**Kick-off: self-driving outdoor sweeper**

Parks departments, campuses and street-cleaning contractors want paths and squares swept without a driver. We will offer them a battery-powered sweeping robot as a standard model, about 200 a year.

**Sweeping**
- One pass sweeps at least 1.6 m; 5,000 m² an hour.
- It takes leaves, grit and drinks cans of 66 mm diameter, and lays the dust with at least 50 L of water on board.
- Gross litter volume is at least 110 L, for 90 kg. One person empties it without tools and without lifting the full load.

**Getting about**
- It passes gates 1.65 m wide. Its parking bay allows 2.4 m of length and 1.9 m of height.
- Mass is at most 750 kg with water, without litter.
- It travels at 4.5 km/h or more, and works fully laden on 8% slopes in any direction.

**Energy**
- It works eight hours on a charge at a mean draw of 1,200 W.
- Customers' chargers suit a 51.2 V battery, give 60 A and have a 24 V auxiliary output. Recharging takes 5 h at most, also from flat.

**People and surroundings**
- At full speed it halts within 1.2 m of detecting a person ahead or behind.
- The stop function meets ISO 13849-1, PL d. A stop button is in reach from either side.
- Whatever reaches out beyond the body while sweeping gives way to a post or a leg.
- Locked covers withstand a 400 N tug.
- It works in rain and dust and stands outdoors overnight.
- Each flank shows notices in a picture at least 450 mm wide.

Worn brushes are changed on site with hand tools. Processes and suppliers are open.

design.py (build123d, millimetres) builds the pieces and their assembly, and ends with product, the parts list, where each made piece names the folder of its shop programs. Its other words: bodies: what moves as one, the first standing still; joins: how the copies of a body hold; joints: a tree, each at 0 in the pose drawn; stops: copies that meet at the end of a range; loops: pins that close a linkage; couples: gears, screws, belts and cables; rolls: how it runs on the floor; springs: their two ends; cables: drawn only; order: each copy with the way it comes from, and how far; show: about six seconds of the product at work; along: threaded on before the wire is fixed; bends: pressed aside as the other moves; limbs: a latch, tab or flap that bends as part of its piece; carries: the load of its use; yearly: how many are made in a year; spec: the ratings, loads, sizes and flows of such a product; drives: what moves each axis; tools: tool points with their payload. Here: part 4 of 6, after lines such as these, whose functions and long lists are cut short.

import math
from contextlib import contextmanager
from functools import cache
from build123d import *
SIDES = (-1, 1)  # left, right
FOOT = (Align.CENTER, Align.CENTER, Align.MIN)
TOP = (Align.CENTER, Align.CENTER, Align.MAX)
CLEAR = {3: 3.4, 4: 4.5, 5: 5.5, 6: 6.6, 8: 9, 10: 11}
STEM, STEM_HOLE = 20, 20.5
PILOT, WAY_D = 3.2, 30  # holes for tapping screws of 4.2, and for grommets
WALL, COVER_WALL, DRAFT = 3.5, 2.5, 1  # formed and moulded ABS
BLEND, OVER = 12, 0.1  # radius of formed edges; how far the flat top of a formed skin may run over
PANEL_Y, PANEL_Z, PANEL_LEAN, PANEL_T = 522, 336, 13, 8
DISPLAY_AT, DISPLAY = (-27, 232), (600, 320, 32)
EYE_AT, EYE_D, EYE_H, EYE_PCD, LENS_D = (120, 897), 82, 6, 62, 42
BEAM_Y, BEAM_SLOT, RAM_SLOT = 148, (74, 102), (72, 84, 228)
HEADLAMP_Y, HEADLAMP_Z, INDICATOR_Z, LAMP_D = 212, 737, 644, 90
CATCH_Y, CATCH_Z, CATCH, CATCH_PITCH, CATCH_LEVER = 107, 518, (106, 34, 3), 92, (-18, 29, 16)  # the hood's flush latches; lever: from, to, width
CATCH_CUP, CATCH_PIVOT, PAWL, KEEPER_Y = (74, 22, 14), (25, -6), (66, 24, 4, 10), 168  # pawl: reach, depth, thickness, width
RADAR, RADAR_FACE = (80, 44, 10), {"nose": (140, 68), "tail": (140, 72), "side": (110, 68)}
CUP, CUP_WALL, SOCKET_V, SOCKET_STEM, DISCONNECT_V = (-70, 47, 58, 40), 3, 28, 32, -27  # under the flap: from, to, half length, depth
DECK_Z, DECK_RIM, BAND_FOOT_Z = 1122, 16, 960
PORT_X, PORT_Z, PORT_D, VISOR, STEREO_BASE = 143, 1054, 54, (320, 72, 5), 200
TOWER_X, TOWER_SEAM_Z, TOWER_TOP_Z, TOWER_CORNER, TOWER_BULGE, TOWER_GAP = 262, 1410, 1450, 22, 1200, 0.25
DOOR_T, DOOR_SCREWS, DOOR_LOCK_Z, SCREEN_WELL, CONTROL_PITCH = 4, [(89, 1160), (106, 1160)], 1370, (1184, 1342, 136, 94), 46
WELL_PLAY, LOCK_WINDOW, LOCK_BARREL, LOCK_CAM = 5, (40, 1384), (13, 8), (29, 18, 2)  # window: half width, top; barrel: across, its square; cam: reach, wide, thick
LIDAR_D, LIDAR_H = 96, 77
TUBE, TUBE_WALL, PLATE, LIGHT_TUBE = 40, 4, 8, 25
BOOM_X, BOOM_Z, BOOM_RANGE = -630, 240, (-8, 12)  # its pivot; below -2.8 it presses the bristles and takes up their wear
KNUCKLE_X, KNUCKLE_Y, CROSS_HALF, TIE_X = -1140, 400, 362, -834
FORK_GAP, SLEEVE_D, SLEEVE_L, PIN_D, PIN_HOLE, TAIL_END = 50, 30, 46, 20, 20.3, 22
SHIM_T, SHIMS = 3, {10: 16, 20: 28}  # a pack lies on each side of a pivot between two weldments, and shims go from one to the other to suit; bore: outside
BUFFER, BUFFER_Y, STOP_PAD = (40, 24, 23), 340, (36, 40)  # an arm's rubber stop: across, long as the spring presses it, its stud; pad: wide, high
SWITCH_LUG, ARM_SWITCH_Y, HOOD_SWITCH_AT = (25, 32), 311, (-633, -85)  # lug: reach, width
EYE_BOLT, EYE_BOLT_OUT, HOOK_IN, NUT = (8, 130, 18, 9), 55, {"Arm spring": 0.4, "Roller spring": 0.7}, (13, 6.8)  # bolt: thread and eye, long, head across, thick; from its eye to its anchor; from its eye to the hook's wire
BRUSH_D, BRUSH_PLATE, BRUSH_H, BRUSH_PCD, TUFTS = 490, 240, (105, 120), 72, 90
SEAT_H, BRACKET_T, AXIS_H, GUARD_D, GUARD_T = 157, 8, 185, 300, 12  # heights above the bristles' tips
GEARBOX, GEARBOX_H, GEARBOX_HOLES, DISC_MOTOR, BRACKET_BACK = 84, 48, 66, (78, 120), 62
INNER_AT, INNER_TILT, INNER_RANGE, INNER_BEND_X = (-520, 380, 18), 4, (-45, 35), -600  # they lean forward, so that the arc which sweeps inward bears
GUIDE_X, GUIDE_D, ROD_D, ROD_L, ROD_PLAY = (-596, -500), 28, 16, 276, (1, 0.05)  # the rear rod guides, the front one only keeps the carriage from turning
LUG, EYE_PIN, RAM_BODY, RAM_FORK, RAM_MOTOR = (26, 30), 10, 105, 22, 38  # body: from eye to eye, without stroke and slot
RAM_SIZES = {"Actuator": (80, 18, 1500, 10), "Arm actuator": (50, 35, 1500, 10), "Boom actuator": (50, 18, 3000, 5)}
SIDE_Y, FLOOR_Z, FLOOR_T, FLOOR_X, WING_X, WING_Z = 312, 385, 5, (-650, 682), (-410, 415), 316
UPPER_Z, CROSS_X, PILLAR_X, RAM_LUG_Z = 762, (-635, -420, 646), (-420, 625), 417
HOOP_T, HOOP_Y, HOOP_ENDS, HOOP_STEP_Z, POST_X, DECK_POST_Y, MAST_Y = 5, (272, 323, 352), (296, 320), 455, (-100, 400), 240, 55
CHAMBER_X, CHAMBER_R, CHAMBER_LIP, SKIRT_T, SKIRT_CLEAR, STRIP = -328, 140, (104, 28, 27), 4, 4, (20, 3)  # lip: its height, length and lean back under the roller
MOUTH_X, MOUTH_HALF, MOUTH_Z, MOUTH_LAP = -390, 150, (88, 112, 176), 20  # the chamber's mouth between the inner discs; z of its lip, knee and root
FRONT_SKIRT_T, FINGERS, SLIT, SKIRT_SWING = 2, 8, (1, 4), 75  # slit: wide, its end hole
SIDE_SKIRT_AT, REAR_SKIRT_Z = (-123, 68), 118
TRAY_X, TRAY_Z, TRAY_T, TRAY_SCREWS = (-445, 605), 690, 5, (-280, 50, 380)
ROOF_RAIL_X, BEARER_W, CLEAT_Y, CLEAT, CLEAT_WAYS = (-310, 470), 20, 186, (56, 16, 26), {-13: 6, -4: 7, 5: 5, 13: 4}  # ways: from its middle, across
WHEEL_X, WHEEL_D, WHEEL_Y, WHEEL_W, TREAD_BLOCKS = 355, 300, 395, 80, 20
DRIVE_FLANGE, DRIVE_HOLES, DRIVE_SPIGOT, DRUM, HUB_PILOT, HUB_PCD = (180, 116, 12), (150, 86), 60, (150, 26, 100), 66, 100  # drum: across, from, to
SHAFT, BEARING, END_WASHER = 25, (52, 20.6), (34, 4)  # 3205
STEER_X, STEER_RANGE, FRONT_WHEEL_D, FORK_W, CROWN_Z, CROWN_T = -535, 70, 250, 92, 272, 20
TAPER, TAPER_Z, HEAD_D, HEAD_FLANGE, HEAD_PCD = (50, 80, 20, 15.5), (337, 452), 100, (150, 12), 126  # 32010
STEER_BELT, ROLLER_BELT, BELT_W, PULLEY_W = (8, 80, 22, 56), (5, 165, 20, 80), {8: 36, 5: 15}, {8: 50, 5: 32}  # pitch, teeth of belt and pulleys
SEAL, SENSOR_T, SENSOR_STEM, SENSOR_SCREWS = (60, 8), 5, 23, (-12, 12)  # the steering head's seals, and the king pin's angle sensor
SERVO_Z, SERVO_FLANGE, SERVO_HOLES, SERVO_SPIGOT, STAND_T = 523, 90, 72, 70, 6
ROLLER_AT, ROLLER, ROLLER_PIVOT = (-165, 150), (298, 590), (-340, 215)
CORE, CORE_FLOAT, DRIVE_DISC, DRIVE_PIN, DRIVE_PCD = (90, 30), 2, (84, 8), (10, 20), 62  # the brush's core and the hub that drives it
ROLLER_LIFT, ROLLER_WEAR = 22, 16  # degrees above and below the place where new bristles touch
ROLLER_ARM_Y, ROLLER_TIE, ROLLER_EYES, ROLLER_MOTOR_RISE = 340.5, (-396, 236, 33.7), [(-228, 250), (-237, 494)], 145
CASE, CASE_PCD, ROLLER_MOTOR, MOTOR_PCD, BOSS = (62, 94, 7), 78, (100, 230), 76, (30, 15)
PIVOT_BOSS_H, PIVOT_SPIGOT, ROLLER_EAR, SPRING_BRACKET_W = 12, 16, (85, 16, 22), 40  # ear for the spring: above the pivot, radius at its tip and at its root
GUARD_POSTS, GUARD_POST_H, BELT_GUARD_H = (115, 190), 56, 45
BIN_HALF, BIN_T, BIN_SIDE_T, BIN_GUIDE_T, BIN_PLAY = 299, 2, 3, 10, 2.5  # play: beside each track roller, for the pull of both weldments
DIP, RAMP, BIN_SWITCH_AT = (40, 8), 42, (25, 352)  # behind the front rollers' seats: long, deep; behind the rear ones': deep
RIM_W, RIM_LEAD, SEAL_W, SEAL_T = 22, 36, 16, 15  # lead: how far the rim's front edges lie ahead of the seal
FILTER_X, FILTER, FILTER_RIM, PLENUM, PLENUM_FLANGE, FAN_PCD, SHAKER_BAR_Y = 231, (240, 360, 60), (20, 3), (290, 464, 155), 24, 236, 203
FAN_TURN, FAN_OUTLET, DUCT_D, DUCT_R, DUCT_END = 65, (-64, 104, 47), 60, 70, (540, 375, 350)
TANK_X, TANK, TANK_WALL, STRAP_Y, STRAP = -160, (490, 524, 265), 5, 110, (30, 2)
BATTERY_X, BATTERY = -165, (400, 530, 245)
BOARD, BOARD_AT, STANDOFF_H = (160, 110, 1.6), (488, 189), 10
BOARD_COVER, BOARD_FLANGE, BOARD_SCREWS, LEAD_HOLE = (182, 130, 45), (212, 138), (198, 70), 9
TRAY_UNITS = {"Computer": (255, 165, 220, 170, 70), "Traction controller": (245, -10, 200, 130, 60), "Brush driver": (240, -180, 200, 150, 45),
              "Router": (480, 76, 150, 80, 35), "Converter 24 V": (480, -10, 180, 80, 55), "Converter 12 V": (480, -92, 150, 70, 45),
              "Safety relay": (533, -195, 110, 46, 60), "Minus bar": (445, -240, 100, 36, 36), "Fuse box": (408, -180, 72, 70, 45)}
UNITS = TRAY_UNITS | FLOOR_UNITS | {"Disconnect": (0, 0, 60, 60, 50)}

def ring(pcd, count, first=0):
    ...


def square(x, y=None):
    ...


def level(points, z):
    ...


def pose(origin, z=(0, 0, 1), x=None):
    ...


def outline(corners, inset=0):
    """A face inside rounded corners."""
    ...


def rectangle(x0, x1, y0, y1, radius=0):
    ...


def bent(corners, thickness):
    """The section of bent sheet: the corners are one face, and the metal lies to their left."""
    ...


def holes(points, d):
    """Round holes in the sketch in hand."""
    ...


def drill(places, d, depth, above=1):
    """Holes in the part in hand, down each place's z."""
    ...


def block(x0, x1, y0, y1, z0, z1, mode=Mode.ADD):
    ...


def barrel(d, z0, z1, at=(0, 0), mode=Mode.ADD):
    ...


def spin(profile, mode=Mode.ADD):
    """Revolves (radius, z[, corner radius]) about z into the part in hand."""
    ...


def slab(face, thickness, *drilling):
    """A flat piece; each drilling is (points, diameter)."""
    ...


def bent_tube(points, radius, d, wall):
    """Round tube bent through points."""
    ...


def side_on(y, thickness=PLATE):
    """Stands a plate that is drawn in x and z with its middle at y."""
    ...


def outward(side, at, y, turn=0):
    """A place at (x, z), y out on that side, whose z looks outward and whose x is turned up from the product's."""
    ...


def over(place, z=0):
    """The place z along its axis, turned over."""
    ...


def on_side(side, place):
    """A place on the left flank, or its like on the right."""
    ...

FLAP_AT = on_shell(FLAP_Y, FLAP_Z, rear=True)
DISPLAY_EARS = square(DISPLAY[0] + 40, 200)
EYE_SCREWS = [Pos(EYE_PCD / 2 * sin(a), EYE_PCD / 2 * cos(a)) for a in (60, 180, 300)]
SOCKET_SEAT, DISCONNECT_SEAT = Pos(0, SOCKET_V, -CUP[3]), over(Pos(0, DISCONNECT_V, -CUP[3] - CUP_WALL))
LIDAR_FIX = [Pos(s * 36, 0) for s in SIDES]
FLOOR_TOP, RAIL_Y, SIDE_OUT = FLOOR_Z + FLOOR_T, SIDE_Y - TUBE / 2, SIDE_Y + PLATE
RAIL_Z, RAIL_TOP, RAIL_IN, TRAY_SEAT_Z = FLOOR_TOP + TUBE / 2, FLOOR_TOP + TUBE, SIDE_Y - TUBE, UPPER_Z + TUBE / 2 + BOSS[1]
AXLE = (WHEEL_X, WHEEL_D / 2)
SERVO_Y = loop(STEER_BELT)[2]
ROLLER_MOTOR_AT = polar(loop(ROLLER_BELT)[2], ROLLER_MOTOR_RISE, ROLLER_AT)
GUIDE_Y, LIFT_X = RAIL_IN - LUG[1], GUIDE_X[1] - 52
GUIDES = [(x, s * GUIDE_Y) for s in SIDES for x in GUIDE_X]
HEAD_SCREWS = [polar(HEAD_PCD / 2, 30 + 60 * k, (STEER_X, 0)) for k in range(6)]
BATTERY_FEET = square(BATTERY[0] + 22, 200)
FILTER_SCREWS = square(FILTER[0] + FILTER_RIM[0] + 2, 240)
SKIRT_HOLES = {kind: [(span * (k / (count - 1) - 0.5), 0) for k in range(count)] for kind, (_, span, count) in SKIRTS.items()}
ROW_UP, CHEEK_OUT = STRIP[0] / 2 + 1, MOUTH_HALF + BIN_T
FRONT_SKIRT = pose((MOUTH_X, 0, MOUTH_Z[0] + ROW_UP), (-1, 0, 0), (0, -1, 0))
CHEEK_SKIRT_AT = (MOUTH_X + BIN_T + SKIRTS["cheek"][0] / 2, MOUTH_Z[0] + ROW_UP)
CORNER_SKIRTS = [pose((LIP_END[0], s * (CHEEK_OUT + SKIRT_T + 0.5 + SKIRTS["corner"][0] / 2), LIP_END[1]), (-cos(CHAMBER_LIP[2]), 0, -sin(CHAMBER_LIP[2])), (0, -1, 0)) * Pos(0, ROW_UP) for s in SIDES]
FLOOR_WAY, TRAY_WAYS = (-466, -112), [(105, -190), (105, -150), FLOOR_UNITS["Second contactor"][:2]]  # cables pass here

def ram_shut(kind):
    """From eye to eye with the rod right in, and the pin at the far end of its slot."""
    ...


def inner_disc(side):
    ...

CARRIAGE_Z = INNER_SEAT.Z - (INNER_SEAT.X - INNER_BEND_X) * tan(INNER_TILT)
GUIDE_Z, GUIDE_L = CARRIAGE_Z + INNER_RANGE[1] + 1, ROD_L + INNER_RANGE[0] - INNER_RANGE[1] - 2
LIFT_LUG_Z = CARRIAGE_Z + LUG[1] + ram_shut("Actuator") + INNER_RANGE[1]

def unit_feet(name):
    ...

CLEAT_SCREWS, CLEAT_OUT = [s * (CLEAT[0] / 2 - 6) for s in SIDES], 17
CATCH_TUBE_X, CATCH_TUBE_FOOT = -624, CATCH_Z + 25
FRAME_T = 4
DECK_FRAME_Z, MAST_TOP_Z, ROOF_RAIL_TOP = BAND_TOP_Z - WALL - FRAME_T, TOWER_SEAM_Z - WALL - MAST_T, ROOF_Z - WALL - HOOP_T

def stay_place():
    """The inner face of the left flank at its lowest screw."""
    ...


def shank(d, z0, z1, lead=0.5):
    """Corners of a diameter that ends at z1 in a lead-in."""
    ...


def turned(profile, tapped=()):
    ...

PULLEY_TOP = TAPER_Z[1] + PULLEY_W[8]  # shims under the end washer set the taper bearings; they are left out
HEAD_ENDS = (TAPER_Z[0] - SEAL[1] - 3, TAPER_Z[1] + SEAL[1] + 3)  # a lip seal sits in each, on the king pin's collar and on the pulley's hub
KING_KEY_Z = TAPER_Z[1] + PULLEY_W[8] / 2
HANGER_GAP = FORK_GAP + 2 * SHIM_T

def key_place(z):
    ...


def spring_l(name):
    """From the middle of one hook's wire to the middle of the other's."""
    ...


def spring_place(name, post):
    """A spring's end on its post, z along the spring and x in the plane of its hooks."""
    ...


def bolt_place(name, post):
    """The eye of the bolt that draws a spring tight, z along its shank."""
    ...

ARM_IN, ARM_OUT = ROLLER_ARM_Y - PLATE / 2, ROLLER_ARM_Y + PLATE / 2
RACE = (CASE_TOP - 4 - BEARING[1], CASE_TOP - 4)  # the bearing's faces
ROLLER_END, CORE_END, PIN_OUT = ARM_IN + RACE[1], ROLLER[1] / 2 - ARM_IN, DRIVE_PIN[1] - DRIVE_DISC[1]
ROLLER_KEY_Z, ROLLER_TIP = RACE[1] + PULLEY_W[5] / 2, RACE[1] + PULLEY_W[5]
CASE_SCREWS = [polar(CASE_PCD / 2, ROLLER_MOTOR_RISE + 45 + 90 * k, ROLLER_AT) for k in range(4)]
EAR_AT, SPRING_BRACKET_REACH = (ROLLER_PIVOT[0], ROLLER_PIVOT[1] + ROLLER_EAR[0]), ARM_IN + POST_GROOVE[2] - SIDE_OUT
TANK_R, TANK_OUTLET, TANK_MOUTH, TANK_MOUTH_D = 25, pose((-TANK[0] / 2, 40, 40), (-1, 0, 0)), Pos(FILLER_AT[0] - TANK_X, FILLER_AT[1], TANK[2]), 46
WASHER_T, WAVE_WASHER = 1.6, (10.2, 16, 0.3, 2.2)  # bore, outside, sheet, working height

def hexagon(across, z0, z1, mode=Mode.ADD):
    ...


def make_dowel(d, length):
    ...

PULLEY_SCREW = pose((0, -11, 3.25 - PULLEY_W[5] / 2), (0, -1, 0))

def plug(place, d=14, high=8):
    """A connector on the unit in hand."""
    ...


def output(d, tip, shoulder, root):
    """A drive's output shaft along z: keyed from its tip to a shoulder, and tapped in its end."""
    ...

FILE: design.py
def make_servo_shaft():
    return output(PIN_D, TAPER_Z[1] + 0.2, PULLEY_TOP, SERVO_Z + 29.9)


ROLLER_PLUG = Pos(0, 0, ROLLER_MOTOR[1] - ARM_IN)


def make_roller_motor():
    with BuildPart() as motor:
        barrel(ROLLER_MOTOR[0], -ARM_IN, ROLLER_MOTOR[1] - ARM_IN)
        barrel(40, -ARM_IN - 3, -ARM_IN)
        plug(ROLLER_PLUG, 20)
        barrel(18.1, -ARM_OUT, 30 - ARM_IN, mode=Mode.SUBTRACT)
        drill([over(place) for place in level(ring(MOTOR_PCD, 4, 45), -ARM_IN)], 6, 12, 0)
    return motor.part


def make_roller_motor_shaft():
    return output(12, -ROLLER_END - PULLEY_W[5], -ROLLER_END, 29.9 - ARM_IN)


def through_catch(length):
    return pose((CATCH_PIVOT[0], length / 2, CATCH_PIVOT[1]), (0, 1, 0))


def make_hood_latch():
    """The fixed part, with the key-locked button that frees the lever; its x points away from the robot's middle."""
    (start, end, wide), (pivot, sunk) = CATCH_LEVER, CATCH_PIVOT
    stop = pivot + CATCH[2] - sunk + 0.05
    with BuildPart() as latch:
        with BuildSketch():
            RectangleRounded(CATCH[0], CATCH[1], 3)
        extrude(amount=CATCH[2])
        with BuildSketch():
            RectangleRounded(CATCH_CUP[0], CATCH_CUP[1], 8)
        extrude(amount=-CATCH_CUP[2], taper=4)
        barrel(13, CATCH[2], CATCH[2] + 0.8, (start - 11, 0))
        block(start - 12, start - 10, -4, 4, 0, CATCH[2] + 1, Mode.SUBTRACT)
        block(start - 1, stop, -wide / 2, wide / 2, 0, CATCH[2], Mode.SUBTRACT)
        block(start - 1, stop + 1, -PAWL[3] / 2 - 0.2, PAWL[3] / 2 + 0.2, 2 - CATCH_CUP[2], 0, Mode.SUBTRACT)
        block(0, stop - 2, -PAWL[3] / 2 - 0.2, PAWL[3] / 2 + 0.2, -CATCH_CUP[2], 0, Mode.SUBTRACT)
        drill([through_catch(wide + 0.4)], 4.1, wide + 0.4)
        drill([Pos(s * CATCH_PITCH / 2, 0, CATCH[2]) for s in SIDES], CLEAR[4], CATCH[2])
    return latch.part


def make_latch_lever():
    (start, end, wide), (reach, deep, thick, pawl_w) = CATCH_LEVER, PAWL
    root = 2 * CATCH_PIVOT[0] - end
    with BuildPart() as lever:
        block(start, root - 3, 0.2 - wide / 2, wide / 2 - 0.2, 0.1, CATCH[2])
        block(start, end, -pawl_w / 2, pawl_w / 2, 0.1, CATCH[2])
        block(root, end, -pawl_w / 2, pawl_w / 2, -deep, 1)
        block(root, reach, -pawl_w / 2, pawl_w / 2, -deep - thick, -deep)
        with Locations(through_catch(0)):
            Cylinder(2, wide)
    return lever.part


def make_buffer():
    d, high, stud = BUFFER
    return turned([(0, -stud), *shank(8, 0, -stud)[::-1], (d / 2, 0), (d / 2, high, 2), (0, high)])


def make_knob():
    with BuildPart() as knob:
        barrel(8, -20, 0)
        barrel(14, 0, 13)
        with BuildSketch(Plane.XY.offset(13)):
            Circle(20)
            holes(ring(45, 7), 12)
        extrude(amount=13)
    return knob.part


# ---- Bought air, water and electric units

def make_filter():
    """It goes up through the floor from the bin's bay, as far as its rim."""
    (w, d, h), (rim, thick) = FILTER, FILTER_RIM
    with BuildPart() as panel:
        block(-w / 2, w / 2, -d / 2, d / 2, 0, h)
        block(-w / 2 - rim, w / 2 + rim, -d / 2 - rim + 4, d / 2 + rim - 4, -thick, 0)
        for z in (0, h):  # the pleats' crests, between the frame
            with Locations(*[(k * 14, 0, z) for k in range(-7, 8)]):
                Box(9, d - 30, h - 16, mode=Mode.SUBTRACT)
        drill(level(FILTER_SCREWS, 0), CLEAR[5], thick)
    return panel.part


def make_shaker():
    with BuildPart() as shaker:
        block(-25, 25, -36, 36, 0, 3)
        with Locations((0, 0, 22)):
            Cylinder(20, 100, rotation=(0, 90, 0))
        drill(level([(0, s * 28) for s in SIDES], 3), CLEAR[5], 3)
    return shaker.part


FAN_PLUG = pose((0, -49, 108), (0, -1, 0))


def make_fan():
    x, y, _ = FAN_OUTLET
    outlet = pose(FAN_OUTLET, (0, 1, 0))
    with BuildPart() as fan:
        barrel(FAN_PCD + 16, 0, 3)
        barrel(210, 0, 84)
        block(x - 34, x + 34, 0, y, 10, 84)
        plug(outlet, DUCT_D, 25)
        barrel(100, 84, 132)
        plug(FAN_PLUG)
        barrel(100, 0, 10, mode=Mode.SUBTRACT)
        barrel(200, 6, 80, mode=Mode.SUBTRACT)
        drill([outlet * Pos(0, 0, 25)], DUCT_D - 4, y + 25)
        drill(level(ring(FAN_PCD, 4, FAN_TURN), 3), 4.8, 3)
    return fan.part


def make_duct():
    """Leads the fan's air out under the shell, behind the right wheel."""
    (x, y, z), (far, out, low) = Vector(FAN_OUTLET) + (FILTER_X, 0, FLOOR_TOP + PLENUM[2]), DUCT_END
    return bent_tube([(x, y, z), (x, RAIL_Y - 8, z), (far, RAIL_Y - 8, z), (far, out, z - 115), (far, out, low)], DUCT_R, DUCT_D + 3, 1.5)


def make_duct_clip():
    r = DUCT_D / 2 + 1.5
    with BuildPart() as clip:
        spin(rectangle(r, r + 0.7, 0, 9))
        block(r + 0.3, r + 10, -10, 10, 0, 9)  # its worm's housing
    return clip.part


BATTERY_POLES = [pose((BATTERY[0] / 2, y, BATTERY[2] - 60), (1, 0, 0)) for y in (-230, TRAY_WAYS[0][1], TRAY_WAYS[1][1])]  # plus, minus, CAN


def make_battery():
    w, d, h = BATTERY
    with BuildPart() as battery:
        extrude(outline(rectangle(-w / 2, w / 2, -d / 2, d / 2, 8)), h, dir=(0, 0, 1))
        block(-w / 2 - 22, w / 2 + 22, 20 - d / 2, d / 2 - 20, 0, 6)
        drill(level(BATTERY_FEET, 6), CLEAR[8], 6)
        for place in BATTERY_POLES:
            plug(place, 24)
    return battery.part


def sockets(name):
    """Places of the keyed sockets along the top of a unit."""
    _, _, length, width, high = UNITS[name]
    across = int(length // 18)
    return [Pos((k - (across - 1) / 2) * 17, s * (width / 2 - 12), high) for s in SIDES for k in range(across)][:None if width > 45 else across]


def make_unit(name):
    x, y, length, width, high = UNITS[name]
    with BuildPart() as unit:
        extrude(outline(rectangle(-length / 2, length / 2, -width / 2, width / 2, 5)), high, dir=(0, 0, 1))
        block(-length / 2 - 15, length / 2 + 15, 6 - width / 2, width / 2 - 6, 0, 3)
        drill([Pos(px - x, py - y, 3) for px, py in unit_feet(name)], CLEAR[5], 3)
        if width > 75:  # cooling ribs
            with Locations(*[(k * 14, 0, high) for k in range(1 - int(length // 28), int(length // 28))]):
                Box(8, width - 50, 16, mode=Mode.SUBTRACT)
        with Locations(*sockets(name)):
            Cylinder(7, 8, align=FOOT)
        if name == "Disconnect":  # its key stands under the flap
            barrel(WAY_D - 2, -14, 0)
            block(-13, 13, -3, 3, -36, -14)
    return unit.part


def make_standoff():
    with BuildPart() as post:
        hexagon(5.5, 0, STANDOFF_H)
        barrel(3, -5, 0)
        barrel(3, 3, STANDOFF_H, mode=Mode.SUBTRACT)
    return post.part


def make_grommet():
    """Seats in a hole through floor, tray or carrier, whose top is z = 0."""
    r, sheet = WAY_D / 2, FLOOR_T
    return turned([(r - 2, -sheet - 2), (r + 1, -sheet - 2), (r + 1, -sheet), (r, -sheet), (r, 0), (r + 4, 0), (r + 4, 2), (r - 2, 2)])


def make_lead_grommet():
    r = LEAD_HOLE / 2
    return turned([(2.5, -WALL - 1.5), (r + 1, -WALL - 1.5), (r + 1, -WALL), (r, -WALL), (r, 0), (r + 2, 0), (r + 2, 1.5), (2.5, 1.5)])


def make_camera_bush():  # without a lip behind the wall, as its bore is too narrow to let one fold
    r = LEAD_HOLE / 2
    return turned([(1.5, -WALL), (r - 0.1, -WALL), (r - 0.1, 0), (r + 2, 0), (r + 2, 1.5), (1.5, 1.5)])


def make_display():
    w, h, deep = DISPLAY
    with BuildPart() as display:
        extrude(Pos(0, 0, -deep) * outline(rectangle(-w / 2, w / 2, -h / 2, h / 2, 4)), deep + TRAY_T + WALL + PANEL_T, dir=(0, 0, 1))  # its glass lies flush
        block(-w / 2 - 28, w / 2 + 28, -110, 110, -3, 0)
        drill(level(DISPLAY_EARS, 0), CLEAR[5], 3)
    return display.part


def make_cleat():
    w, h, deep = CLEAT
    with BuildPart() as cleat:
        block(-w / 2, w / 2, -h / 2, h / 2, 0, deep)
        drill([Pos(x, 0, deep) for x in CLEAT_SCREWS], CLEAR[4], deep)
        for x, d in CLEAT_WAYS.items():
            drill([pose((x, h / 2, CLEAT_OUT), (0, 1, 0))], d + 0.2, h)
    return cleat.part


def make_filler_seal():
    r = TANK_MOUTH_D / 2
    return turned([(20.5, -TANK_WALL - 2), (r + 1, -TANK_WALL - 2), (r + 1, -TANK_WALL), (r, -TANK_WALL), (r, 0), (r + 2.5, 0), (r + 2.5, 2), (20.5, 2), (19.5, 0), (19.5, -TANK_WALL)])


def make_strainer():  # its weighted pick-up hose, which reaches the tank's floor, is left out
    r = STEM / 2
    return turned([(4, -40), (r - 1, -40), (r - 1, -12), (r + 1.6, -TANK_WALL - 1), (r + 1, -TANK_WALL), (r + 1, 0), (14, 0), (14, 5), (6, 5), (6, 20), (4, 20)])


def make_nozzle():
    return turned([(2, -16), (EYE_PIN / 2, -16), (EYE_PIN / 2, 0), (9, 0), (9, 10), (6, 12), (5, 24), (0.6, 24), (2, 18)])


# ---- Bought lamps, sensors and controls

STEM_L = 17


def stemmed(corners, d=STEM, length=STEM_L):
    """A round fitting that seats on z = 0 and has its threaded stem below."""
    return turned([(0, -length), (d / 2, -length), (d / 2, 0), *corners])


def make_lamp_base():
    return stemmed([(LAMP_D / 2, 0), (LAMP_D / 2, 9), (0, 9)])


def make_lamp_lens():
    r = LAMP_D / 2 - 1
    return turned([(0, 9), (r, 9), (r, 17, 5), (r - 11, 18), (r - 12, 19.5), (r / 3, 22, 150), (0, 22)])


def make_headlamp():
    return stemmed([(LAMP_D / 2 + 2, 0), (LAMP_D / 2 + 2, 6, 3), (LAMP_D / 4, 13, 100), (0, 13)])


def make_sonar():
    return stemmed([(17, 0), (16, 4), (9, 4), (9, 3), (8, 3), (8, 5), (0, 5)])


def make_port_camera():
    return stemmed([(PORT_D / 2, 0), (PORT_D / 2 - 1, 5), (PORT_D / 2 - 3, 5), (PORT_D / 2 - 4, 1), (12, 1), (9, 4, 6), (0, 4)])


def make_bridge_camera():
    return turned([(0, 0), (LENS_D / 2, 0), (LENS_D / 2, 59, 20), (0, 59)])


EYE_INSET = WALL + 0.7  # its flange bridges the flank's hollow


def make_fisheye():
    with BuildPart() as camera:
        spin([(0, -40), (LENS_D / 2, -40), (LENS_D / 2, -EYE_INSET - 6), (EYE_D / 2 - 4, -EYE_INSET - 6), (EYE_D / 2 - 4, -EYE_INSET), (LENS_D / 2, -EYE_INSET), (LENS_D / 2, EYE_H), (8, EYE_H + 4, 20), (0, EYE_H + 4)])
        drill([place * Pos(0, 0, -EYE_INSET) for place in EYE_SCREWS], 4, 6)
    return camera.part


def make_stereo_camera():
    with BuildPart() as camera:
        block(-STEREO_BASE / 2 - 20, STEREO_BASE / 2 + 20, -24, 24, -WALL - 30, -WALL - 0.05)
        for s in SIDES:
            barrel(38, -WALL - 1, -0.5, (s * STEREO_BASE / 2, 0))
    return camera.part


def make_radar():
    with BuildPart() as radar:
        Box(*RADAR, align=TOP)
    return radar.part


def make_speaker():
    return turned([(0, -30), (20, -30), (20, -16), (36, -4), (42, -4), (42, 0), (34, 0), (12, -12), (0, -10)])


def make_antenna():
    return stemmed([(34, 0), (34, 12), (71, 20), (71, 28, 4), (30, 43, 160), (0, 43)])


def make_dome():
    return stemmed([(32, 0), (29, 58, 27), (0, 58)])


def make_filler():
    reach = DECK_Z - TRAY_Z - TANK[2] + 20
    return turned([(17, -reach), (20, -reach), (20, 0), (30, 0), (30, 10), (33.5, 10), (33.5, 19, 2), (28, 19, 1), (27, 14), (0, 14), (0, 12), (17, 12)])


def make_stop_body():
    return stemmed([(22, 0), (22, 3), (15, 5), (15, 8), (0, 8)], 22, 44)


def make_stop_head():
    return turned([(0, 8), (12, 8), (12, 24), (20, 26), (20, 34, 3), (0, 37)])


def make_button():
    return stemmed([(13, 0), (12, 3), (9, 3), (9, 4), (0, 4)])


def make_switch():
    return stemmed([(13, 0), (13, 4, 1), (0, 4)])


LOCK_HEAD, CAM_SEAT = [(15, 0), (13, 5), (0, 5)], STEM_L + 0.1


def make_key_switch():
    with BuildPart() as switch:
        add(stemmed(LOCK_HEAD))
        block(-1, 1, -5, 5, 1, 5, Mode.SUBTRACT)
    return switch.part


def make_door_lock():
    with BuildPart() as lock:
        add(stemmed(LOCK_HEAD))
        barrel(LOCK_BARREL[0] + 0.1, -STEM_L, 5, mode=Mode.SUBTRACT)
    return lock.part


def make_lock_barrel():
    d, flats = LOCK_BARREL
    with BuildPart() as core:
        barrel(d, -CAM_SEAT, 5)
        block(-flats / 2, flats / 2, -flats / 2, flats / 2, 0.1 - CAM_SEAT - LOCK_CAM[2], 0)
        block(-1, 1, -5, 5, 1, 5, Mode.SUBTRACT)
        barrel(5, -CAM_SEAT - LOCK_CAM[2], -7, mode=Mode.SUBTRACT)
    return core.part


def make_lock_cam():
    """Cranked round the lock's nut, it grips the tower's wall above the window"""
    (reach, wide, thick), grip, half = LOCK_CAM, DOOR_T + WALL + 0.05, LOCK_BARREL[1] / 2 + 0.05
    with BuildPart() as cam:
        extrude(Plane.YZ * bent([(reach, -grip), (reach - 11, -grip, 2 * thick), (reach - 13, -CAM_SEAT, thick), (-wide / 2, -CAM_SEAT)], thick), wide / 2, both=True)
        block(-half, half, -half, half, -CAM_SEAT - thick, -CAM_SEAT, Mode.SUBTRACT)
    return cam.part


def make_screen():
    return slab(outline(rectangle(-92, 92, -56, 50, 4)), 5)


def make_angle_sensor():
    return stemmed([(14, 0), (14, 12, 2), (0, 12)], STEM, SENSOR_STEM)


def make_sensor_magnet():
    return make_dowel(12, 3)


def make_charge_socket():  # its sleeves lie deep in the insulator, out of a finger's reach
    with BuildPart() as socket:
        add(stemmed([(21, 0), (21, 24), (20, 25), (17, 25), (17, 18), (0, 18)], SOCKET_STEM))
        drill(level(ring(18, 2), 18), 6, 24, 0)
        drill(level(square(8, 18), 18), 2.5, 16, 0)
    return socket.part


def make_lidar():
    r = LIDAR_D / 2
    with BuildPart() as lidar:
        spin([(0, 0), (r, 0), (r, 14), (r - 1, 15), (r - 1, LIDAR_H - 13), (r, LIDAR_H - 12), (r, LIDAR_H, 3), (0, LIDAR_H)])
        drill([over(place) for place in LIDAR_FIX], 5, 10, 0)
    return lidar.part


# ---- Putting it together: every copy is named, placed, given to a body and joined in the order in which it goes in

AT, BODIES, JOINS, STEPS, JOINTS, STOPS, LOOPS, COUPLES, DRIVES, SPRINGS = {}, {"chassis": []}, [], [[]], [], [], [], [], [], []
SIDE_NAME = {-1: "left", 1: "right"}
UP, DOWN, FORE, AFT = (0, 0, 1), (0, 0, -1), (-1, 0, 0), (1, 0, 0)


def numbers(vector):
    return [round(v, 4) + 0 for v in Vector(vector)]


def axis(place):
    return numbers(Plane(place).z_dir)


def placed(name, places, body="chassis"):
    places = [places] if isinstance(places, Location) else list(places)
    copies = [f"{name}-{len(AT.get(name, [])) + k + 1}" for k in range(len(places))]
    AT.setdefault(name, []).extend(places)
    BODIES.setdefault(body, []).extend(copies)
    return copies


def place_of(copy):
    name, number = copy.rsplit("-", 1)
    return AT[name][int(number) - 1]


def step(copies, way, travel):
    """way is a direction, or a list of moves from the place outward."""
    STEPS[-1].append({"put": copies, **({"path": [numbers(move) for move in way]} if isinstance(way, list) else {"from": numbers(way), "travel": travel})})


def join(kind, these, *partners):
    for those in partners:
        those = [those] if isinstance(those, str) else those
        count = max(len(these), len(those))
        JOINS.extend([these[k * len(these) // count], those[k * len(those) // count], kind] for k in range(count))


def fit(name, places, way=None, travel=200, body="chassis", then=(), **joins):
    """Puts copies in, each down its own z unless a way is given; then holds the further moves of a way that turns."""
    copies, batches = placed(name, places, body), {}
    for copy in copies:
        batches.setdefault(str(way or axis(place_of(copy))), []).append(copy)
    for batch in batches.values():
        first = way or tuple(axis(place_of(batch[0])))
        step(batch, [Vector(first) * travel, *then] if then else first, travel)
    for kind, partners in joins.items():
        join(kind, copies, *(partners if isinstance(partners, tuple) else [partners]))
    return copies


def fit_unit(parts, way, travel=200):
    """Puts in the parts (name, place, body) of one bought unit."""
    copies = [placed(*part)[0] for part in parts]
    step(copies, way, travel)
    return copies


def screws(kind, d, length, places, body="chassis", then=(), washer=False):
    """Every screw that goes into metal is set with thread locker, which is left out"""
    if washer:
        places = [place_of(copy) * Pos(0, 0, WASHER_T) for copy in fit(f"Washer {d}", places, travel=length + 4, body=body, then=then)]
    return fit(f"{kind} screw {'M' * (kind != 'Tapping')}{d}x{length}", places, travel=length + 4, body=body, then=then)


def bond_nuts(places, grip, wall, then, body="chassis"):
    """Nuts bonded behind a formed wall, so that what is screwed to it comes off from outside."""
    fit("Bonding nut", [over(place, -grip - 0.05) for place in places], travel=10, body=body, then=then, glue=wall)


@contextmanager
def aside(name, way, travel=200):
    """What is fitted inside is built on the bench, and then goes in as one; without a way, it waits there."""
    STEPS.append([])
    yield
    steps = STEPS.pop()
    STEPS[0].append({"group": name, "steps": steps})
    if way:
        step(["@" + name], way, travel)


def joint(name, on, place, span=None, kind="hinge", **more):
    JOINTS.append({"name": name, "type": kind, "on": on, "moves": name, "at": numbers(place.position), "axis": axis(place), **({"range": list(span)} if span else {}), **more})


def drive(name, by, rated, peak, speed, brake=False, **more):
    DRIVES.append({"joint": name, "by": by, "rated": rated, "peak": peak, "speed": speed, "brake": brake, **more})


def ram_drive(name, by, levers=None):
    """An actuator's drive; on a hinge, levers are its least and greatest."""
    force, speed = RAM_SIZES[by[0].rsplit("-", 1)[0]][2:]
    force, speed = (round(force * levers[0] / 1000), round(math.degrees(speed / levers[1]), 1)) if levers else (force, speed)
    drive(name, by, force, force, speed, True)


def wind(name, place, body, follows, driven, between):
    copy = placed(name, place, body)
    STEPS[-1].append({"put": copy, "in_place": "wound"})
    COUPLES.append({"follows": follows, "drive": driven, "between": between, "belt": copy[0]})


def end_cap(place, body, then=()):
    """A washer and screw that hold what sits on a shaft."""
    washer = fit("End washer", place, travel=30, body=body, then=then)
    screws("Cap", 8, 20, place * Pos(0, 0, END_WASHER[1]), body)
    return washer


def bearing(place, inner, outer, way):
    return fit_unit([("Bearing inner ring", place, inner), ("Bearing outer ring", place, outer)], way, 60)


def pin(name, place, grip, body):
    fit(name, place, travel=grip + 15, body=body)
    end_cap(over(place, -grip), body)


def sleeve_in(tube, place, body):
    return fit("Sleeve", place, travel=60, body=body, weld=tube)


def bush(sleeve, bore, ends, body="chassis"):
    return fit(f"Bush {bore}", ends, travel=30, body=body, press=sleeve)


def lug(eye, reach, pin_axis, on, body="chassis", name="Lug"):
    return fit(name, pose(eye, pin_axis, reach) * Pos(0, 0, -PLATE / 2), tuple(reach), 60, body, weld=on)


def eye_pin(eye, body, side, then=()):
    place = eye * pose((0, side * RAM_FORK / 2, 0), (0, side, 0), (1, 0, 0))
    fit("Eye pin", place, travel=26, body=body, then=then)
    fit("Eye clip", place * Pos(0, 0, -RAM_FORK - 1.22), tuple(-Plane(place).x_dir), 14, body)


RAMS = {}


def actuator(name, rear, front, motor, on, moves, way, side=1, pinned=True, kind="Actuator"):
    """An actuator between two eyes, with its pins and joints."""
    along = (Vector(front) - Vector(rear)).normalized()
    case, rod = (pose(eye, along, Vector(motor) - along * along.dot(Vector(motor))) for eye in (rear, front))
    copies = fit_unit([(kind, case, f"{name} ram"), (f"{kind} rod", rod, f"{name} rod")], way)
    eye_pin(rod, f"{name} rod", side)
    if pinned:
        eye_pin(case, f"{name} ram", side)
    RAMS[name], shut = case, ram_shut(kind) - math.dist(tuple(rear), tuple(front))
    joint(f"{name} ram", on, case * Rot(90, 0, 0))
    joint(f"{name} rod", f"{name} ram", rod, (round(shut, 1), round(shut + RAM_SIZES[kind][0], 1)), "slide")
    LOOPS.append({"between": [f"{name} rod", moves], "at": numbers(front), "axis": axis(rod * Rot(90, 0, 0))})
    return copies


def disc(name, place, on, clamped):
    """A gearmotor on its seat, with its hub and brush; clamped is what its screws pass through."""
    motor = fit_unit([("Disc motor", place, on), ("Disc shaft", place, name)], tuple(axis(place)), 45)
    seats = [over(place * p) for p in level(square(GEARBOX_HOLES), SEAT_H - clamped)]
    if clamped > PLATE:
        fit("Guard ring", place * Pos(0, 0, SEAT_H - clamped), tuple(axis(over(place))), 40, on)
        fit("Spacer", [seat * Pos(0, 0, -GUARD_T) for seat in seats], travel=20, body=on)
        seats = [place_of(copy) * Pos(0, 0, WASHER_T) for copy in fit("Wide washer", seats, travel=20, body=on)]
    screws("Button", 6, 30 if clamped > PLATE else 20, seats, on)
    fit("Disc hub", place, tuple(axis(over(place))), 40, name)
    end_cap(over(place, BRUSH_H[1]), name)
    plate, bristles = fit_unit([("Disc brush", place, name), ("Bristles", place, name)], tuple(axis(over(place))), 30)
    join("weld", [bristles], plate)  # as bought, their roots are fused to it
    screws("Cap", 6, 25, [over(place * p) for p in level(ring(BRUSH_PCD, 3, 60), BRUSH_H[0])], name, washer=True)
    joint(name, on, place)
    drive(name, motor, 11, 20, 600)


def hang_skirt(kind, place, body="chassis", nuts=None, thick=SKIRT_T, flipped=False):
    """A skirt under its clamp strip; in thin sheet the screws take nuts, and what lies behind the sheet comes that way. At the corners the heads face the roller."""
    fit(f"{kind.title()} skirt", place * Pos(0, 0, thick) * Rot(0, 180, 0) if flipped else place, tuple(axis(place)), 20, body)
    fit(f"{kind.title()} strip", place * Pos(0, 0, thick), travel=20, body=body)
    before, behind = [place * Pos(*p, thick + STRIP[1]) for p in SKIRT_HOLES[kind]], [over(place * Pos(*p), -BIN_T) for p in SKIRT_HOLES[kind]]
    if kind == "corner":
        screws("Button", 5, 16, behind, body, [nuts])
        fit("Lock nut", before, travel=11, body=body)
    else:
        screws("Button", 5, 16, before, body)
        if nuts:
            fit("Lock nut", behind, travel=11, body=body, then=[nuts])


def hang_spring(name, post, on, moves, way):
    """A spring is hooked on slack, between its post and an eye bolt, and drawn tight by the bolt's nuts."""
    hook, bolt = spring_place(name, post), bolt_place(name, post)
    with aside(f"{moves} eye bolt", [Plane(bolt).z_dir * (EYE_BOLT_OUT - EYE_BOLT[1] - 5), Vector(way) * 300]):
        fit("Eye bolt", bolt, body=on)
        fit("Nut", bolt * Pos(0, 0, EYE_BOLT_OUT - NUT[1]), travel=EYE_BOLT[1], body=on)
    copy = fit(name, hook, way, 60, on)[0]
    fit("Nut", bolt * Pos(0, 0, EYE_BOLT_OUT + PLATE), travel=EYE_BOLT[1] - EYE_BOLT_OUT - PLATE + 3, body=on, then=[Vector(way) * 300])
    SPRINGS.append({"copy": copy, "from": [moves, numbers(hook.position)], "to": [on, numbers((hook * Pos(0, 0, spring_l(name))).position)]})


def switch_lug(place, reach, on, body="chassis"):
    """The lug for a switch that seats at the place."""
    lug((place * Pos(0, 0, -PLATE / 2)).position, reach, axis(place), on, body, "Switch lug")


def fitting(name, places, wall=WALL, nut="Panel nut", top=None, then=(), body="chassis"):
    """Fittings whose stems pass a wall and take a nut behind it."""
    for place in places:
        fit_unit([(part, place, body) for part in (name, top) if part], tuple(axis(place)), 200 if name == "Filler" else 50)
        fit(nut, place * Pos(0, 0, -wall), tuple(axis(over(place))), 200 if name == "Filler" else 45 if top == "Stop head" else 50 if then else 16, body, then)


def crosswise(x, z, face=UP):
    """A tube that lies across the product, its tapped side toward face."""
    return pose((x, 0, z), face, (0, 1, 0))


def upright(x, y, z0, z1):
    return pose((x, y, (z0 + z1) / 2), AFT, UP)


def out_by(side, rise=0, aft=0):
    """The way of what goes in from a side."""
    return [move for move in ((0, 0, rise), (aft, 0, 0), (0, side * 1200, 0)) if any(move)]


ROLLER_LINE = ROLLER_MOTOR_RISE + 180
RAISED = Pos(ROLLER_PIVOT[0], 0, ROLLER_PIVOT[1]) * Rot(0, -ROLLER_LIFT, 0) * Pos(-ROLLER_PIVOT[0], 0, -ROLLER_PIVOT[1])  # the roller stands lifted
ROLLER_POST = pose((RAISED * outward(1, EAR_AT, ARM_IN)).position, (0, 1, 0), AFT)
BIN_SWITCH = over(outward(-1, BIN_SWITCH_AT, SIDE_Y))
HOOD_SWITCH = pose((*HOOD_SWITCH_AT, CATCH_TUBE_FOOT - SWITCH_LUG[0]), FORE, (0, 1, 0))  # it senses the cup of the left latch
ARM_SWITCHES = [outward(s, (KNUCKLE_X - TUBE / 2 - SWITCH_LUG[0], BOOM_Z), ARM_SWITCH_Y) for s in SIDES]
BUFFERS = [pose((KNUCKLE_X - TUBE / 2, s * BUFFER_Y, BOOM_Z), FORE, (0, 1, 0)) for s in SIDES]
LATCH_AT = pose((CROSS_X[2] + TUBE / 2 + BOSS[1], 0, RAIL_Z), AFT, (0, 1, 0))
BOOM_EYES = [(CROSS_X[0] - TUBE / 2 - LUG[1], 0, RAM_LUG_Z), (TIE_X + TUBE / 2 + LUG[1], 0, BOOM_Z)]

def weld_chassis():
    floor = fit("Floor", Pos())
    rails = fit("Lower rail", [Pos(0, s * RAIL_Y, RAIL_Z) for s in SIDES], weld=floor)
    tubes = fit("Front tube", crosswise(CROSS_X[0], RAIL_Z, FORE), UP, weld=(floor, rails))
    tubes += fit("Cross tube", [crosswise(x, RAIL_Z) for x in CROSS_X[1:]], weld=(floor, rails[0], rails[1]))
    fit("Bearer", [crosswise(BATTERY_X + x, RAIL_Z) for x, _ in BATTERY_FEET[::2]], weld=(floor, rails[0], rails[1]))
    fit("Boss", LATCH_AT * Pos(0, 0, -BOSS[1]), weld=tubes[2])
    fit("Head plate", Pos(0, 0, FLOOR_TOP), weld=(floor, tubes[:2]))
    lug(BOOM_EYES[0], FORE, (0, 1, 0), tubes[0])
    for s, side_rail in zip(SIDES, rails):
        fit("Lift bracket", pose((LIFT_X - s * PLATE / 2, 0, 0), (s, 0, 0), (0, s, 0)), UP, weld=side_rail)
    guides = fit("Guide tube", level(GUIDES, GUIDE_Z), DOWN, weld=floor)
    fit("Servo stand", Pos(STEER_X, SERVO_Y, FLOOR_TOP), weld=floor)
    fit("Lift post", side_on(ROLLER_ARM_Y), UP, weld=floor)
    fit("Hanger", [side_on(s * BEAM_Y + k * (HANGER_GAP + PLATE) / 2) for s in SIDES for k in SIDES], DOWN, weld=floor)
    plates = []
    for s in SIDES:
        with aside(f"{SIDE_NAME[s]} side", DOWN, 400):
            plates += fit("Side plate", side_on(s * (SIDE_Y + PLATE / 2)))
            fit("Bin guide", side_on(s * (SIDE_Y - BIN_GUIDE_T / 2), BIN_GUIDE_T), (0, -s, 0), weld=plates[-1])
            fit("Pivot boss", outward(s, ROLLER_PIVOT, SIDE_OUT), weld=plates[-1])
            fit("Flank stay", on_side(s, stay_place()), (0, s, 0), weld=plates[-1])
    join("weld", plates, floor)
    lug((bolt_place("Roller spring", ROLLER_POST) * Pos(0, 0, EYE_BOLT_OUT + PLATE / 2)).position, (0, 1, 0), AFT, plates[1], name="Spring bracket")
    with aside("chamber", DOWN, 400):
        wall = fit("Chamber wall", Pos())
        sheet = fit("Mouth", Pos(), FORE, weld=wall)
        fit("Mouth cheek", [side_on(s * (MOUTH_HALF + BIN_T / 2), BIN_T) for s in SIDES], FORE, weld=(wall, sheet))
    join("weld", wall, floor, plates)
    pillars = fit("Pillar", [upright(x, s * RAIL_Y, RAIL_Z + TUBE / 2, UPPER_Z - TUBE / 2) for s in SIDES for x in PILLAR_X], UP, weld=rails)
    uppers = fit("Upper rail", [Pos(0, s * RAIL_Y, UPPER_Z) for s in SIDES], weld=pillars)
    fit("Boss", [Pos(x, s * RAIL_Y, UPPER_Z + TUBE / 2) for s in SIDES for x in TRAY_SCREWS], weld=uppers)
    hoops = [fit(f"{SIDE_NAME[s].title()} hoop", Pos(), (0, s, 0), 400, weld=(rails[s > 0], uppers[s > 0]))[0] for s in SIDES]
    catch_tube = fit("Catch tube", crosswise(CATCH_TUBE_X, CATCH_TUBE_FOOT + LIGHT_TUBE / 2), FORE, weld=hoops)
    fit("Keeper", [side_on(s * KEEPER_Y) for s in SIDES], FORE, weld=catch_tube)
    switch_lug(HOOD_SWITCH, DOWN, catch_tube)
    z, feet = ROOF_RAIL_TOP - LIGHT_TUBE / 2, [(POST_X[0], DECK_POST_Y), (TOWER_X, MAST_Y), (POST_X[1], DECK_POST_Y)]
    tops = [fit("Roof rail", Pos(sum(ROOF_RAIL_X) / 2, s * (HOOP_Y[0] + LIGHT_TUBE / 2), z), (0, s, 0), 400, weld=hoop)[0] for s, hoop in zip(SIDES, hoops)]
    ties = fit("Roof tie", [crosswise(x, z) for x, _ in feet], weld=tuple(tops))
    posts = fit("Deck post", [upright(x, s * y, ROOF_RAIL_TOP, DECK_FRAME_Z) for x, y in feet for s in SIDES], UP, weld=ties)
    frame = fit("Deck frame", Pos(0, 0, DECK_FRAME_Z), weld=posts)
    masts = fit("Mast post", [upright(TOWER_X, s * MAST_Y, DECK_FRAME_Z + FRAME_T, MAST_TOP_Z) for s in SIDES], UP, weld=frame)
    fit("Mast plate", Pos(TOWER_X, 0, MAST_TOP_Z), weld=masts)
    for guide in guides:
        bush(guide, ROD_D, [over(place_of(guide)), place_of(guide) * Pos(0, 0, GUIDE_L)])
    fit("Bin seal", Pos(0, 0, FLOOR_Z - SEAL_T), DOWN, 20, glue=floor)
    fitting("Bin switch", [BIN_SWITCH], PLATE)
    fitting("Hood switch", [HOOD_SWITCH], PLATE)
    cleats = [pose((CROSS_X[0] - TUBE / 2, s * CLEAT_Y, RAIL_Z), FORE, (0, s, 0)) for s in SIDES]
    fit("Cleat", cleats)
    screws("Cap", 4, 30, [cleat * Pos(x, 0, CLEAT[2]) for cleat in cleats for x in CLEAT_SCREWS])
    hang_skirt("front", FRONT_SKIRT, nuts=(100, 0, -200), thick=FRONT_SKIRT_T)
    for s, corner in zip(SIDES, CORNER_SKIRTS):
        hang_skirt("corner", corner, nuts=(100, 0, -200), flipped=s > 0)
        hang_skirt("cheek", outward(s, CHEEK_SKIRT_AT, CHEEK_OUT, 90 + 90 * s), nuts=(100, 0, -200), flipped=s > 0)
        hang_skirt("side", outward(s, SIDE_SKIRT_AT, SIDE_OUT, 90 + 90 * s))


def drive_place(side):
    return outward(side, AXLE, SIDE_OUT, 90 + 90 * side)


def fit_traction():
    """Each rear wheel is bolted to the drum of a drive of its own, which has its own brake."""
    for s in SIDES:
        wheel, seat = f"{SIDE_NAME[s]} wheel", drive_place(s)
        unit = fit_unit([("Wheel drive", seat, "chassis"), ("Wheel drum", seat, wheel)], (0, s, 0))
        screws("Cap", 10, 30, [seat * p for p in level(square(*DRIVE_HOLES), DRIVE_FLANGE[2])])
        fit("Rear wheel", seat * Pos(0, 0, DRUM[2]), body=wheel)
        screws("Cap", 8, 20, [seat * p for p in level(ring(HUB_PCD, 5), DRUM[2] + 6)], wheel)
        joint(wheel, "chassis", outward(1, AXLE, s * WHEEL_Y))
        drive(wheel, unit, 67, 170, 570, True)


ANGLE_SENSOR = Pos(STEER_X, 0, CATCH_TUBE_FOOT)


def fit_steering():
    post, servo = (Pos(STEER_X, y) * Rot(0, 0, -90) for y in (0, SERVO_Y))
    axle = outward(1, (STEER_X, FRONT_WHEEL_D / 2), 0)
    with aside("steering head", DOWN, 500):
        head = fit("Steering head", Pos(STEER_X, 0))
        races = [over(post, TAPER_Z[0] + TAPER[2]), post * Pos(0, 0, TAPER_Z[1] - TAPER[2])]
        for race in races:
            join("press", fit_unit([("Taper cup", race, "chassis"), ("Taper cone", race, "steering")], tuple(axis(race)), 40)[:1], head)
        fit("Shaft seal", post * Pos(0, 0, HEAD_ENDS[0]), DOWN, 30, press=head)  # the head is packed with grease between the two
        fit("Shaft seal", over(post, HEAD_ENDS[1]), UP, 30, press=head)
    screws("Cap", 10, 30, [over(p) for p in level(HEAD_SCREWS, FLOOR_Z - HEAD_FLANGE[1])])
    with aside("fork", DOWN, 520):
        crown = fit("Fork crown", Pos(STEER_X, 0, CROWN_Z), body="steering")
        fit("King pin", post, body="steering", weld=crown)
        fit("Fork cheek", [Pos(STEER_X, 0) * side_on(s * (FORK_W + PLATE) / 2) for s in SIDES], DOWN, body="steering", weld=crown)
        fit("Front wheel", axle, DOWN, body="front wheel")
        pin("Axle pin", axle * Pos(0, 0, FORK_W / 2 + PLATE), FORK_W + 2 * PLATE, "steering")
    fit("Steering key", post * key_place(KING_KEY_Z), travel=5, body="steering", then=[(0, 0, 100)])
    large = fit("Steering pulley", post * Pos(0, 0, KING_KEY_Z), UP, body="steering")
    end_cap(post * Pos(0, 0, PULLEY_TOP), "steering")
    fit("Sensor magnet", post * Pos(0, 0, PULLEY_TOP + END_WASHER[1] + 8), travel=20, body="steering", glue=BODIES["steering"][-1])
    with aside("servo", UP):
        motor = fit_unit([("Servo", Pos(STEER_X, SERVO_Y), "chassis"), ("Servo shaft", servo, "servo shaft")], UP)
        small = fit("Servo pulley", servo * Pos(0, 0, KING_KEY_Z), DOWN, 50, "servo shaft")
        end_cap(over(servo, TAPER_Z[1]), "servo shaft")
    screws("Cap", 6, 16, [Pos(STEER_X, SERVO_Y) * p for p in level(square(SERVO_HOLES), SERVO_Z + 10)])
    wind("Steering belt", servo * Pos(0, 0, KING_KEY_Z), "chassis", "servo shaft", "steering", small + large)
    with aside("angle sensor", [(35, 0, 0), (0, 0, 120), (-300, 0, 0)]):  # it reads the king pin itself, so that a jumped or broken belt stops the robot
        fit("Sensor arm", Pos(0, 0, CATCH_TUBE_FOOT - SENSOR_T))
        fitting("Angle sensor", [ANGLE_SENSOR], SENSOR_T)
    screws("Cap", 5, 30, [Pos(CATCH_TUBE_X, y, CATCH_TUBE_FOOT + LIGHT_TUBE) for y in SENSOR_SCREWS])
    joint("steering", "chassis", post * Pos(0, 0, TAPER_Z[0]), (-STEER_RANGE, STEER_RANGE))
    joint("front wheel", "steering", axle)
    joint("servo shaft", "chassis", servo * Pos(0, 0, KING_KEY_Z))
    drive("steering", motor, 80, 120, 45, True)


ROLLER_MOTOR_PLACE = RAISED * outward(1, ROLLER_MOTOR_AT, 0, ROLLER_LINE)


def fit_roller():
    frame, shaft, motor_line = "roller lift", RAISED * outward(1, ROLLER_AT, 0, ROLLER_LINE), ROLLER_MOTOR_PLACE
    guard = RAISED * outward(-1, ROLLER_AT, ARM_OUT + GUARD_POST_H + WALL - BELT_GUARD_H, ROLLER_MOTOR_RISE)
    left, right = (RAISED * outward(s, ROLLER_AT, ARM_IN, ROLLER_LINE) for s in SIDES)
    with aside("roller frame", [(0, 0, -70), (-25, 0, 0), (0, 0, -350)]):  # it goes up ahead of the mouth
        tie = fit("Roller tie", RAISED * outward(1, ROLLER_TIE, 0), body=frame)
        arms = [fit(name, RAISED * side_on(s * ROLLER_ARM_Y), (0, s, 0), 30, frame, weld=tie) for s, name in zip(SIDES, ("Motor arm", "Lift arm"))]
        fit("Guard post", [guard * Pos(x, 0, BELT_GUARD_H - WALL - GUARD_POST_H) for x in GUARD_POSTS], body=frame, weld=arms[0])
        fit("Spring post", ROLLER_POST, travel=30, body=frame, weld=arms[1])
        for s, arm in zip(SIDES, arms):
            bush(arm, 10, over(outward(s, ROLLER_PIVOT, ARM_IN)), frame)
    seats = [outward(s, ROLLER_PIVOT, SIDE_OUT + PIVOT_BOSS_H) for s in SIDES]
    fit("Shim pack 10", seats, DOWN)
    fit("Shim pack 10", [seat * Pos(0, 0, 16 - SHIM_T) for seat in seats], travel=30)
    fit("Shoulder screw 16", seats, travel=36)
    motor = fit_unit([("Roller motor", motor_line, frame), ("Roller motor shaft", motor_line, "roller motor")], [(0, 180, 0), (-45, 0, 0), (0, 0, -400)])
    screws("Cap", 6, 16, [over(motor_line * p) for p in level(ring(MOTOR_PCD, 4, 45), -ARM_OUT)], frame, washer=True)
    with aside("driving bearing", (0, -1, 0), 100):
        case = fit("Bearing case", left, body=frame)
        join("press", bearing(left * Pos(0, 0, RACE[0]), "roller", frame, (0, 1, 0))[1:], case)
    screws("Button", 8, 16, [left * p for p in level(ring(CASE_PCD, 4, 45), PLATE + CASE[2])], frame)
    with aside("driving hub", [(0, 130, 0), (0, 0, -400)]):
        hub = fit("Roller shaft", left, body="roller")
        fit("Drive pin", [left * p for p in level(ring(DRIVE_PCD, 4, 45), CORE_END - PIN_OUT)], (0, 1, 0), 30, "roller", press=hub)
    fit("Key", left * key_place(ROLLER_KEY_Z), travel=5, body="roller", then=[(0, -100, 0)])
    large = fit("Roller pulley", shaft * Pos(0, 0, -ARM_IN - ROLLER_KEY_Z), (0, -1, 0), 60, "roller")
    small = fit("Motor pulley", motor_line * Pos(0, 0, -ARM_IN - ROLLER_KEY_Z), (0, -1, 0), 60, "roller motor")
    screws("Set", 4, 5, place_of(small[0]) * PULLEY_SCREW, "roller motor")
    end_cap(left * Pos(0, 0, ROLLER_TIP), "roller")
    wind("Roller belt", place_of(small[0]), frame, "roller motor", "roller", small + large)
    fit("Belt guard", guard, travel=55, body=frame, then=[(0, 0, -450)])
    screws("Button", 6, 16, [guard * Pos(x, 0, BELT_GUARD_H + OVER) for x in GUARD_POSTS], frame, washer=True)
    fit("Roller brush", shaft, [(0, PIN_OUT + 2, 0), (0, 0, -70), (50, 0, 0), (0, 0, -400)], body="roller")
    with aside("idler", (0, 1, 0), 100):
        case = fit("Bearing case", right, body=frame)
        join("press", bearing(right * Pos(0, 0, RACE[0]), "roller", frame, (0, -1, 0))[1:], case)
        fit("Idler shaft", right, (0, -1, 0), 40, "roller")
        end_cap(right * Pos(0, 0, RACE[1]), "roller")
    fit("Knob", [RAISED * outward(1, at, ARM_OUT + CASE[2]) for at in CASE_SCREWS[::2]], travel=30, body=frame)
    joint(frame, "chassis", outward(-1, ROLLER_PIVOT, 0), (-ROLLER_LIFT - ROLLER_WEAR, 0))
    joint("roller", frame, shaft)
    joint("roller motor", frame, motor_line)
    front, rear = (Pos(x, ROLLER_ARM_Y, z) for x, z in ROLLER_EYES)
    ram_drive(frame, actuator("roller", rear.position, (RAISED * front).position, AFT, "chassis", frame, [(42, 0, 0), (0, 0, 300), (0, 400, 0)], -1), (86, 117))
    drive("roller", motor, 12, 30, 3300)
    # Spring and weight press the brush down as far as the actuator lets it, against the floor's drag at the motor's rated torque
    hang_spring("Roller spring", ROLLER_POST, "chassis", frame, (0, 1, 0))


def fit_inner_discs():
    for s in SIDES:
        lift, eye = f"{SIDE_NAME[s]} inner lift", (LIFT_X, s * GUIDE_Y, CARRIAGE_Z + LUG[1])
        rods = [Pos(x, s * GUIDE_Y, CARRIAGE_Z) for x in GUIDE_X]
        joint(lift, "chassis", rods[1], INNER_RANGE, "slide")
        with aside(f"{SIDE_NAME[s]} inner disc", DOWN, 450):
            carriage = fit(f"{SIDE_NAME[s].title()} carriage", Pos(), body=lift)
            lug(eye, UP, AFT, carriage, lift)
            ram_drive(lift, actuator(lift, (*eye[:2], LIFT_LUG_Z), eye, (0, -s, 0), "chassis", lift, UP, -s, False))
            for name, rod in zip(("Steady rod", "Guide rod"), rods):
                fit(name, rod, travel=300, body=lift)
            screws("Cap", 8, 20, [over(rod, -PLATE) for rod in rods], lift)
            disc(f"{SIDE_NAME[s]} inner disc", inner_disc(s), lift, PLATE)
        eye_pin(RAMS[lift], f"{lift} ram", -s, [(0, 0, 900)])
        washer = [end_cap(rod * Pos(0, 0, ROD_L), lift, [(30, 0, 0), (0, 0, 900)]) for rod in rods][0]
        STOPS.extend({"joint": lift, "at": at, "between": [copy[0], f"Bush {ROD_D}-{2 * s + number}"]} for at, copy, number in zip(INNER_RANGE, (washer, carriage), (4, 3)))


def unit_place(name):
    return FLAP_AT * DISCONNECT_SEAT if name == "Disconnect" else Pos(*UNITS[name][:2], TRAY_Z if name in TRAY_UNITS else FLOOR_TOP)


def fit_units(names, rise):
    for name in names:
        side = 1 if UNITS[name][1] > SIDE_Y else -1
        fit(name, unit_place(name), out_by(side, 45 if side > 0 else rise))
        screws("Button", 5, 8, level(unit_feet(name), unit_place(name).position.Z + 3), then=out_by(side, 130))


TANK_AT, PLENUM_AT, BATTERY_AT = Pos(TANK_X, 0, TRAY_Z), Pos(FILTER_X, 0, FLOOR_TOP), Pos(BATTERY_X, 0, RAIL_TOP)
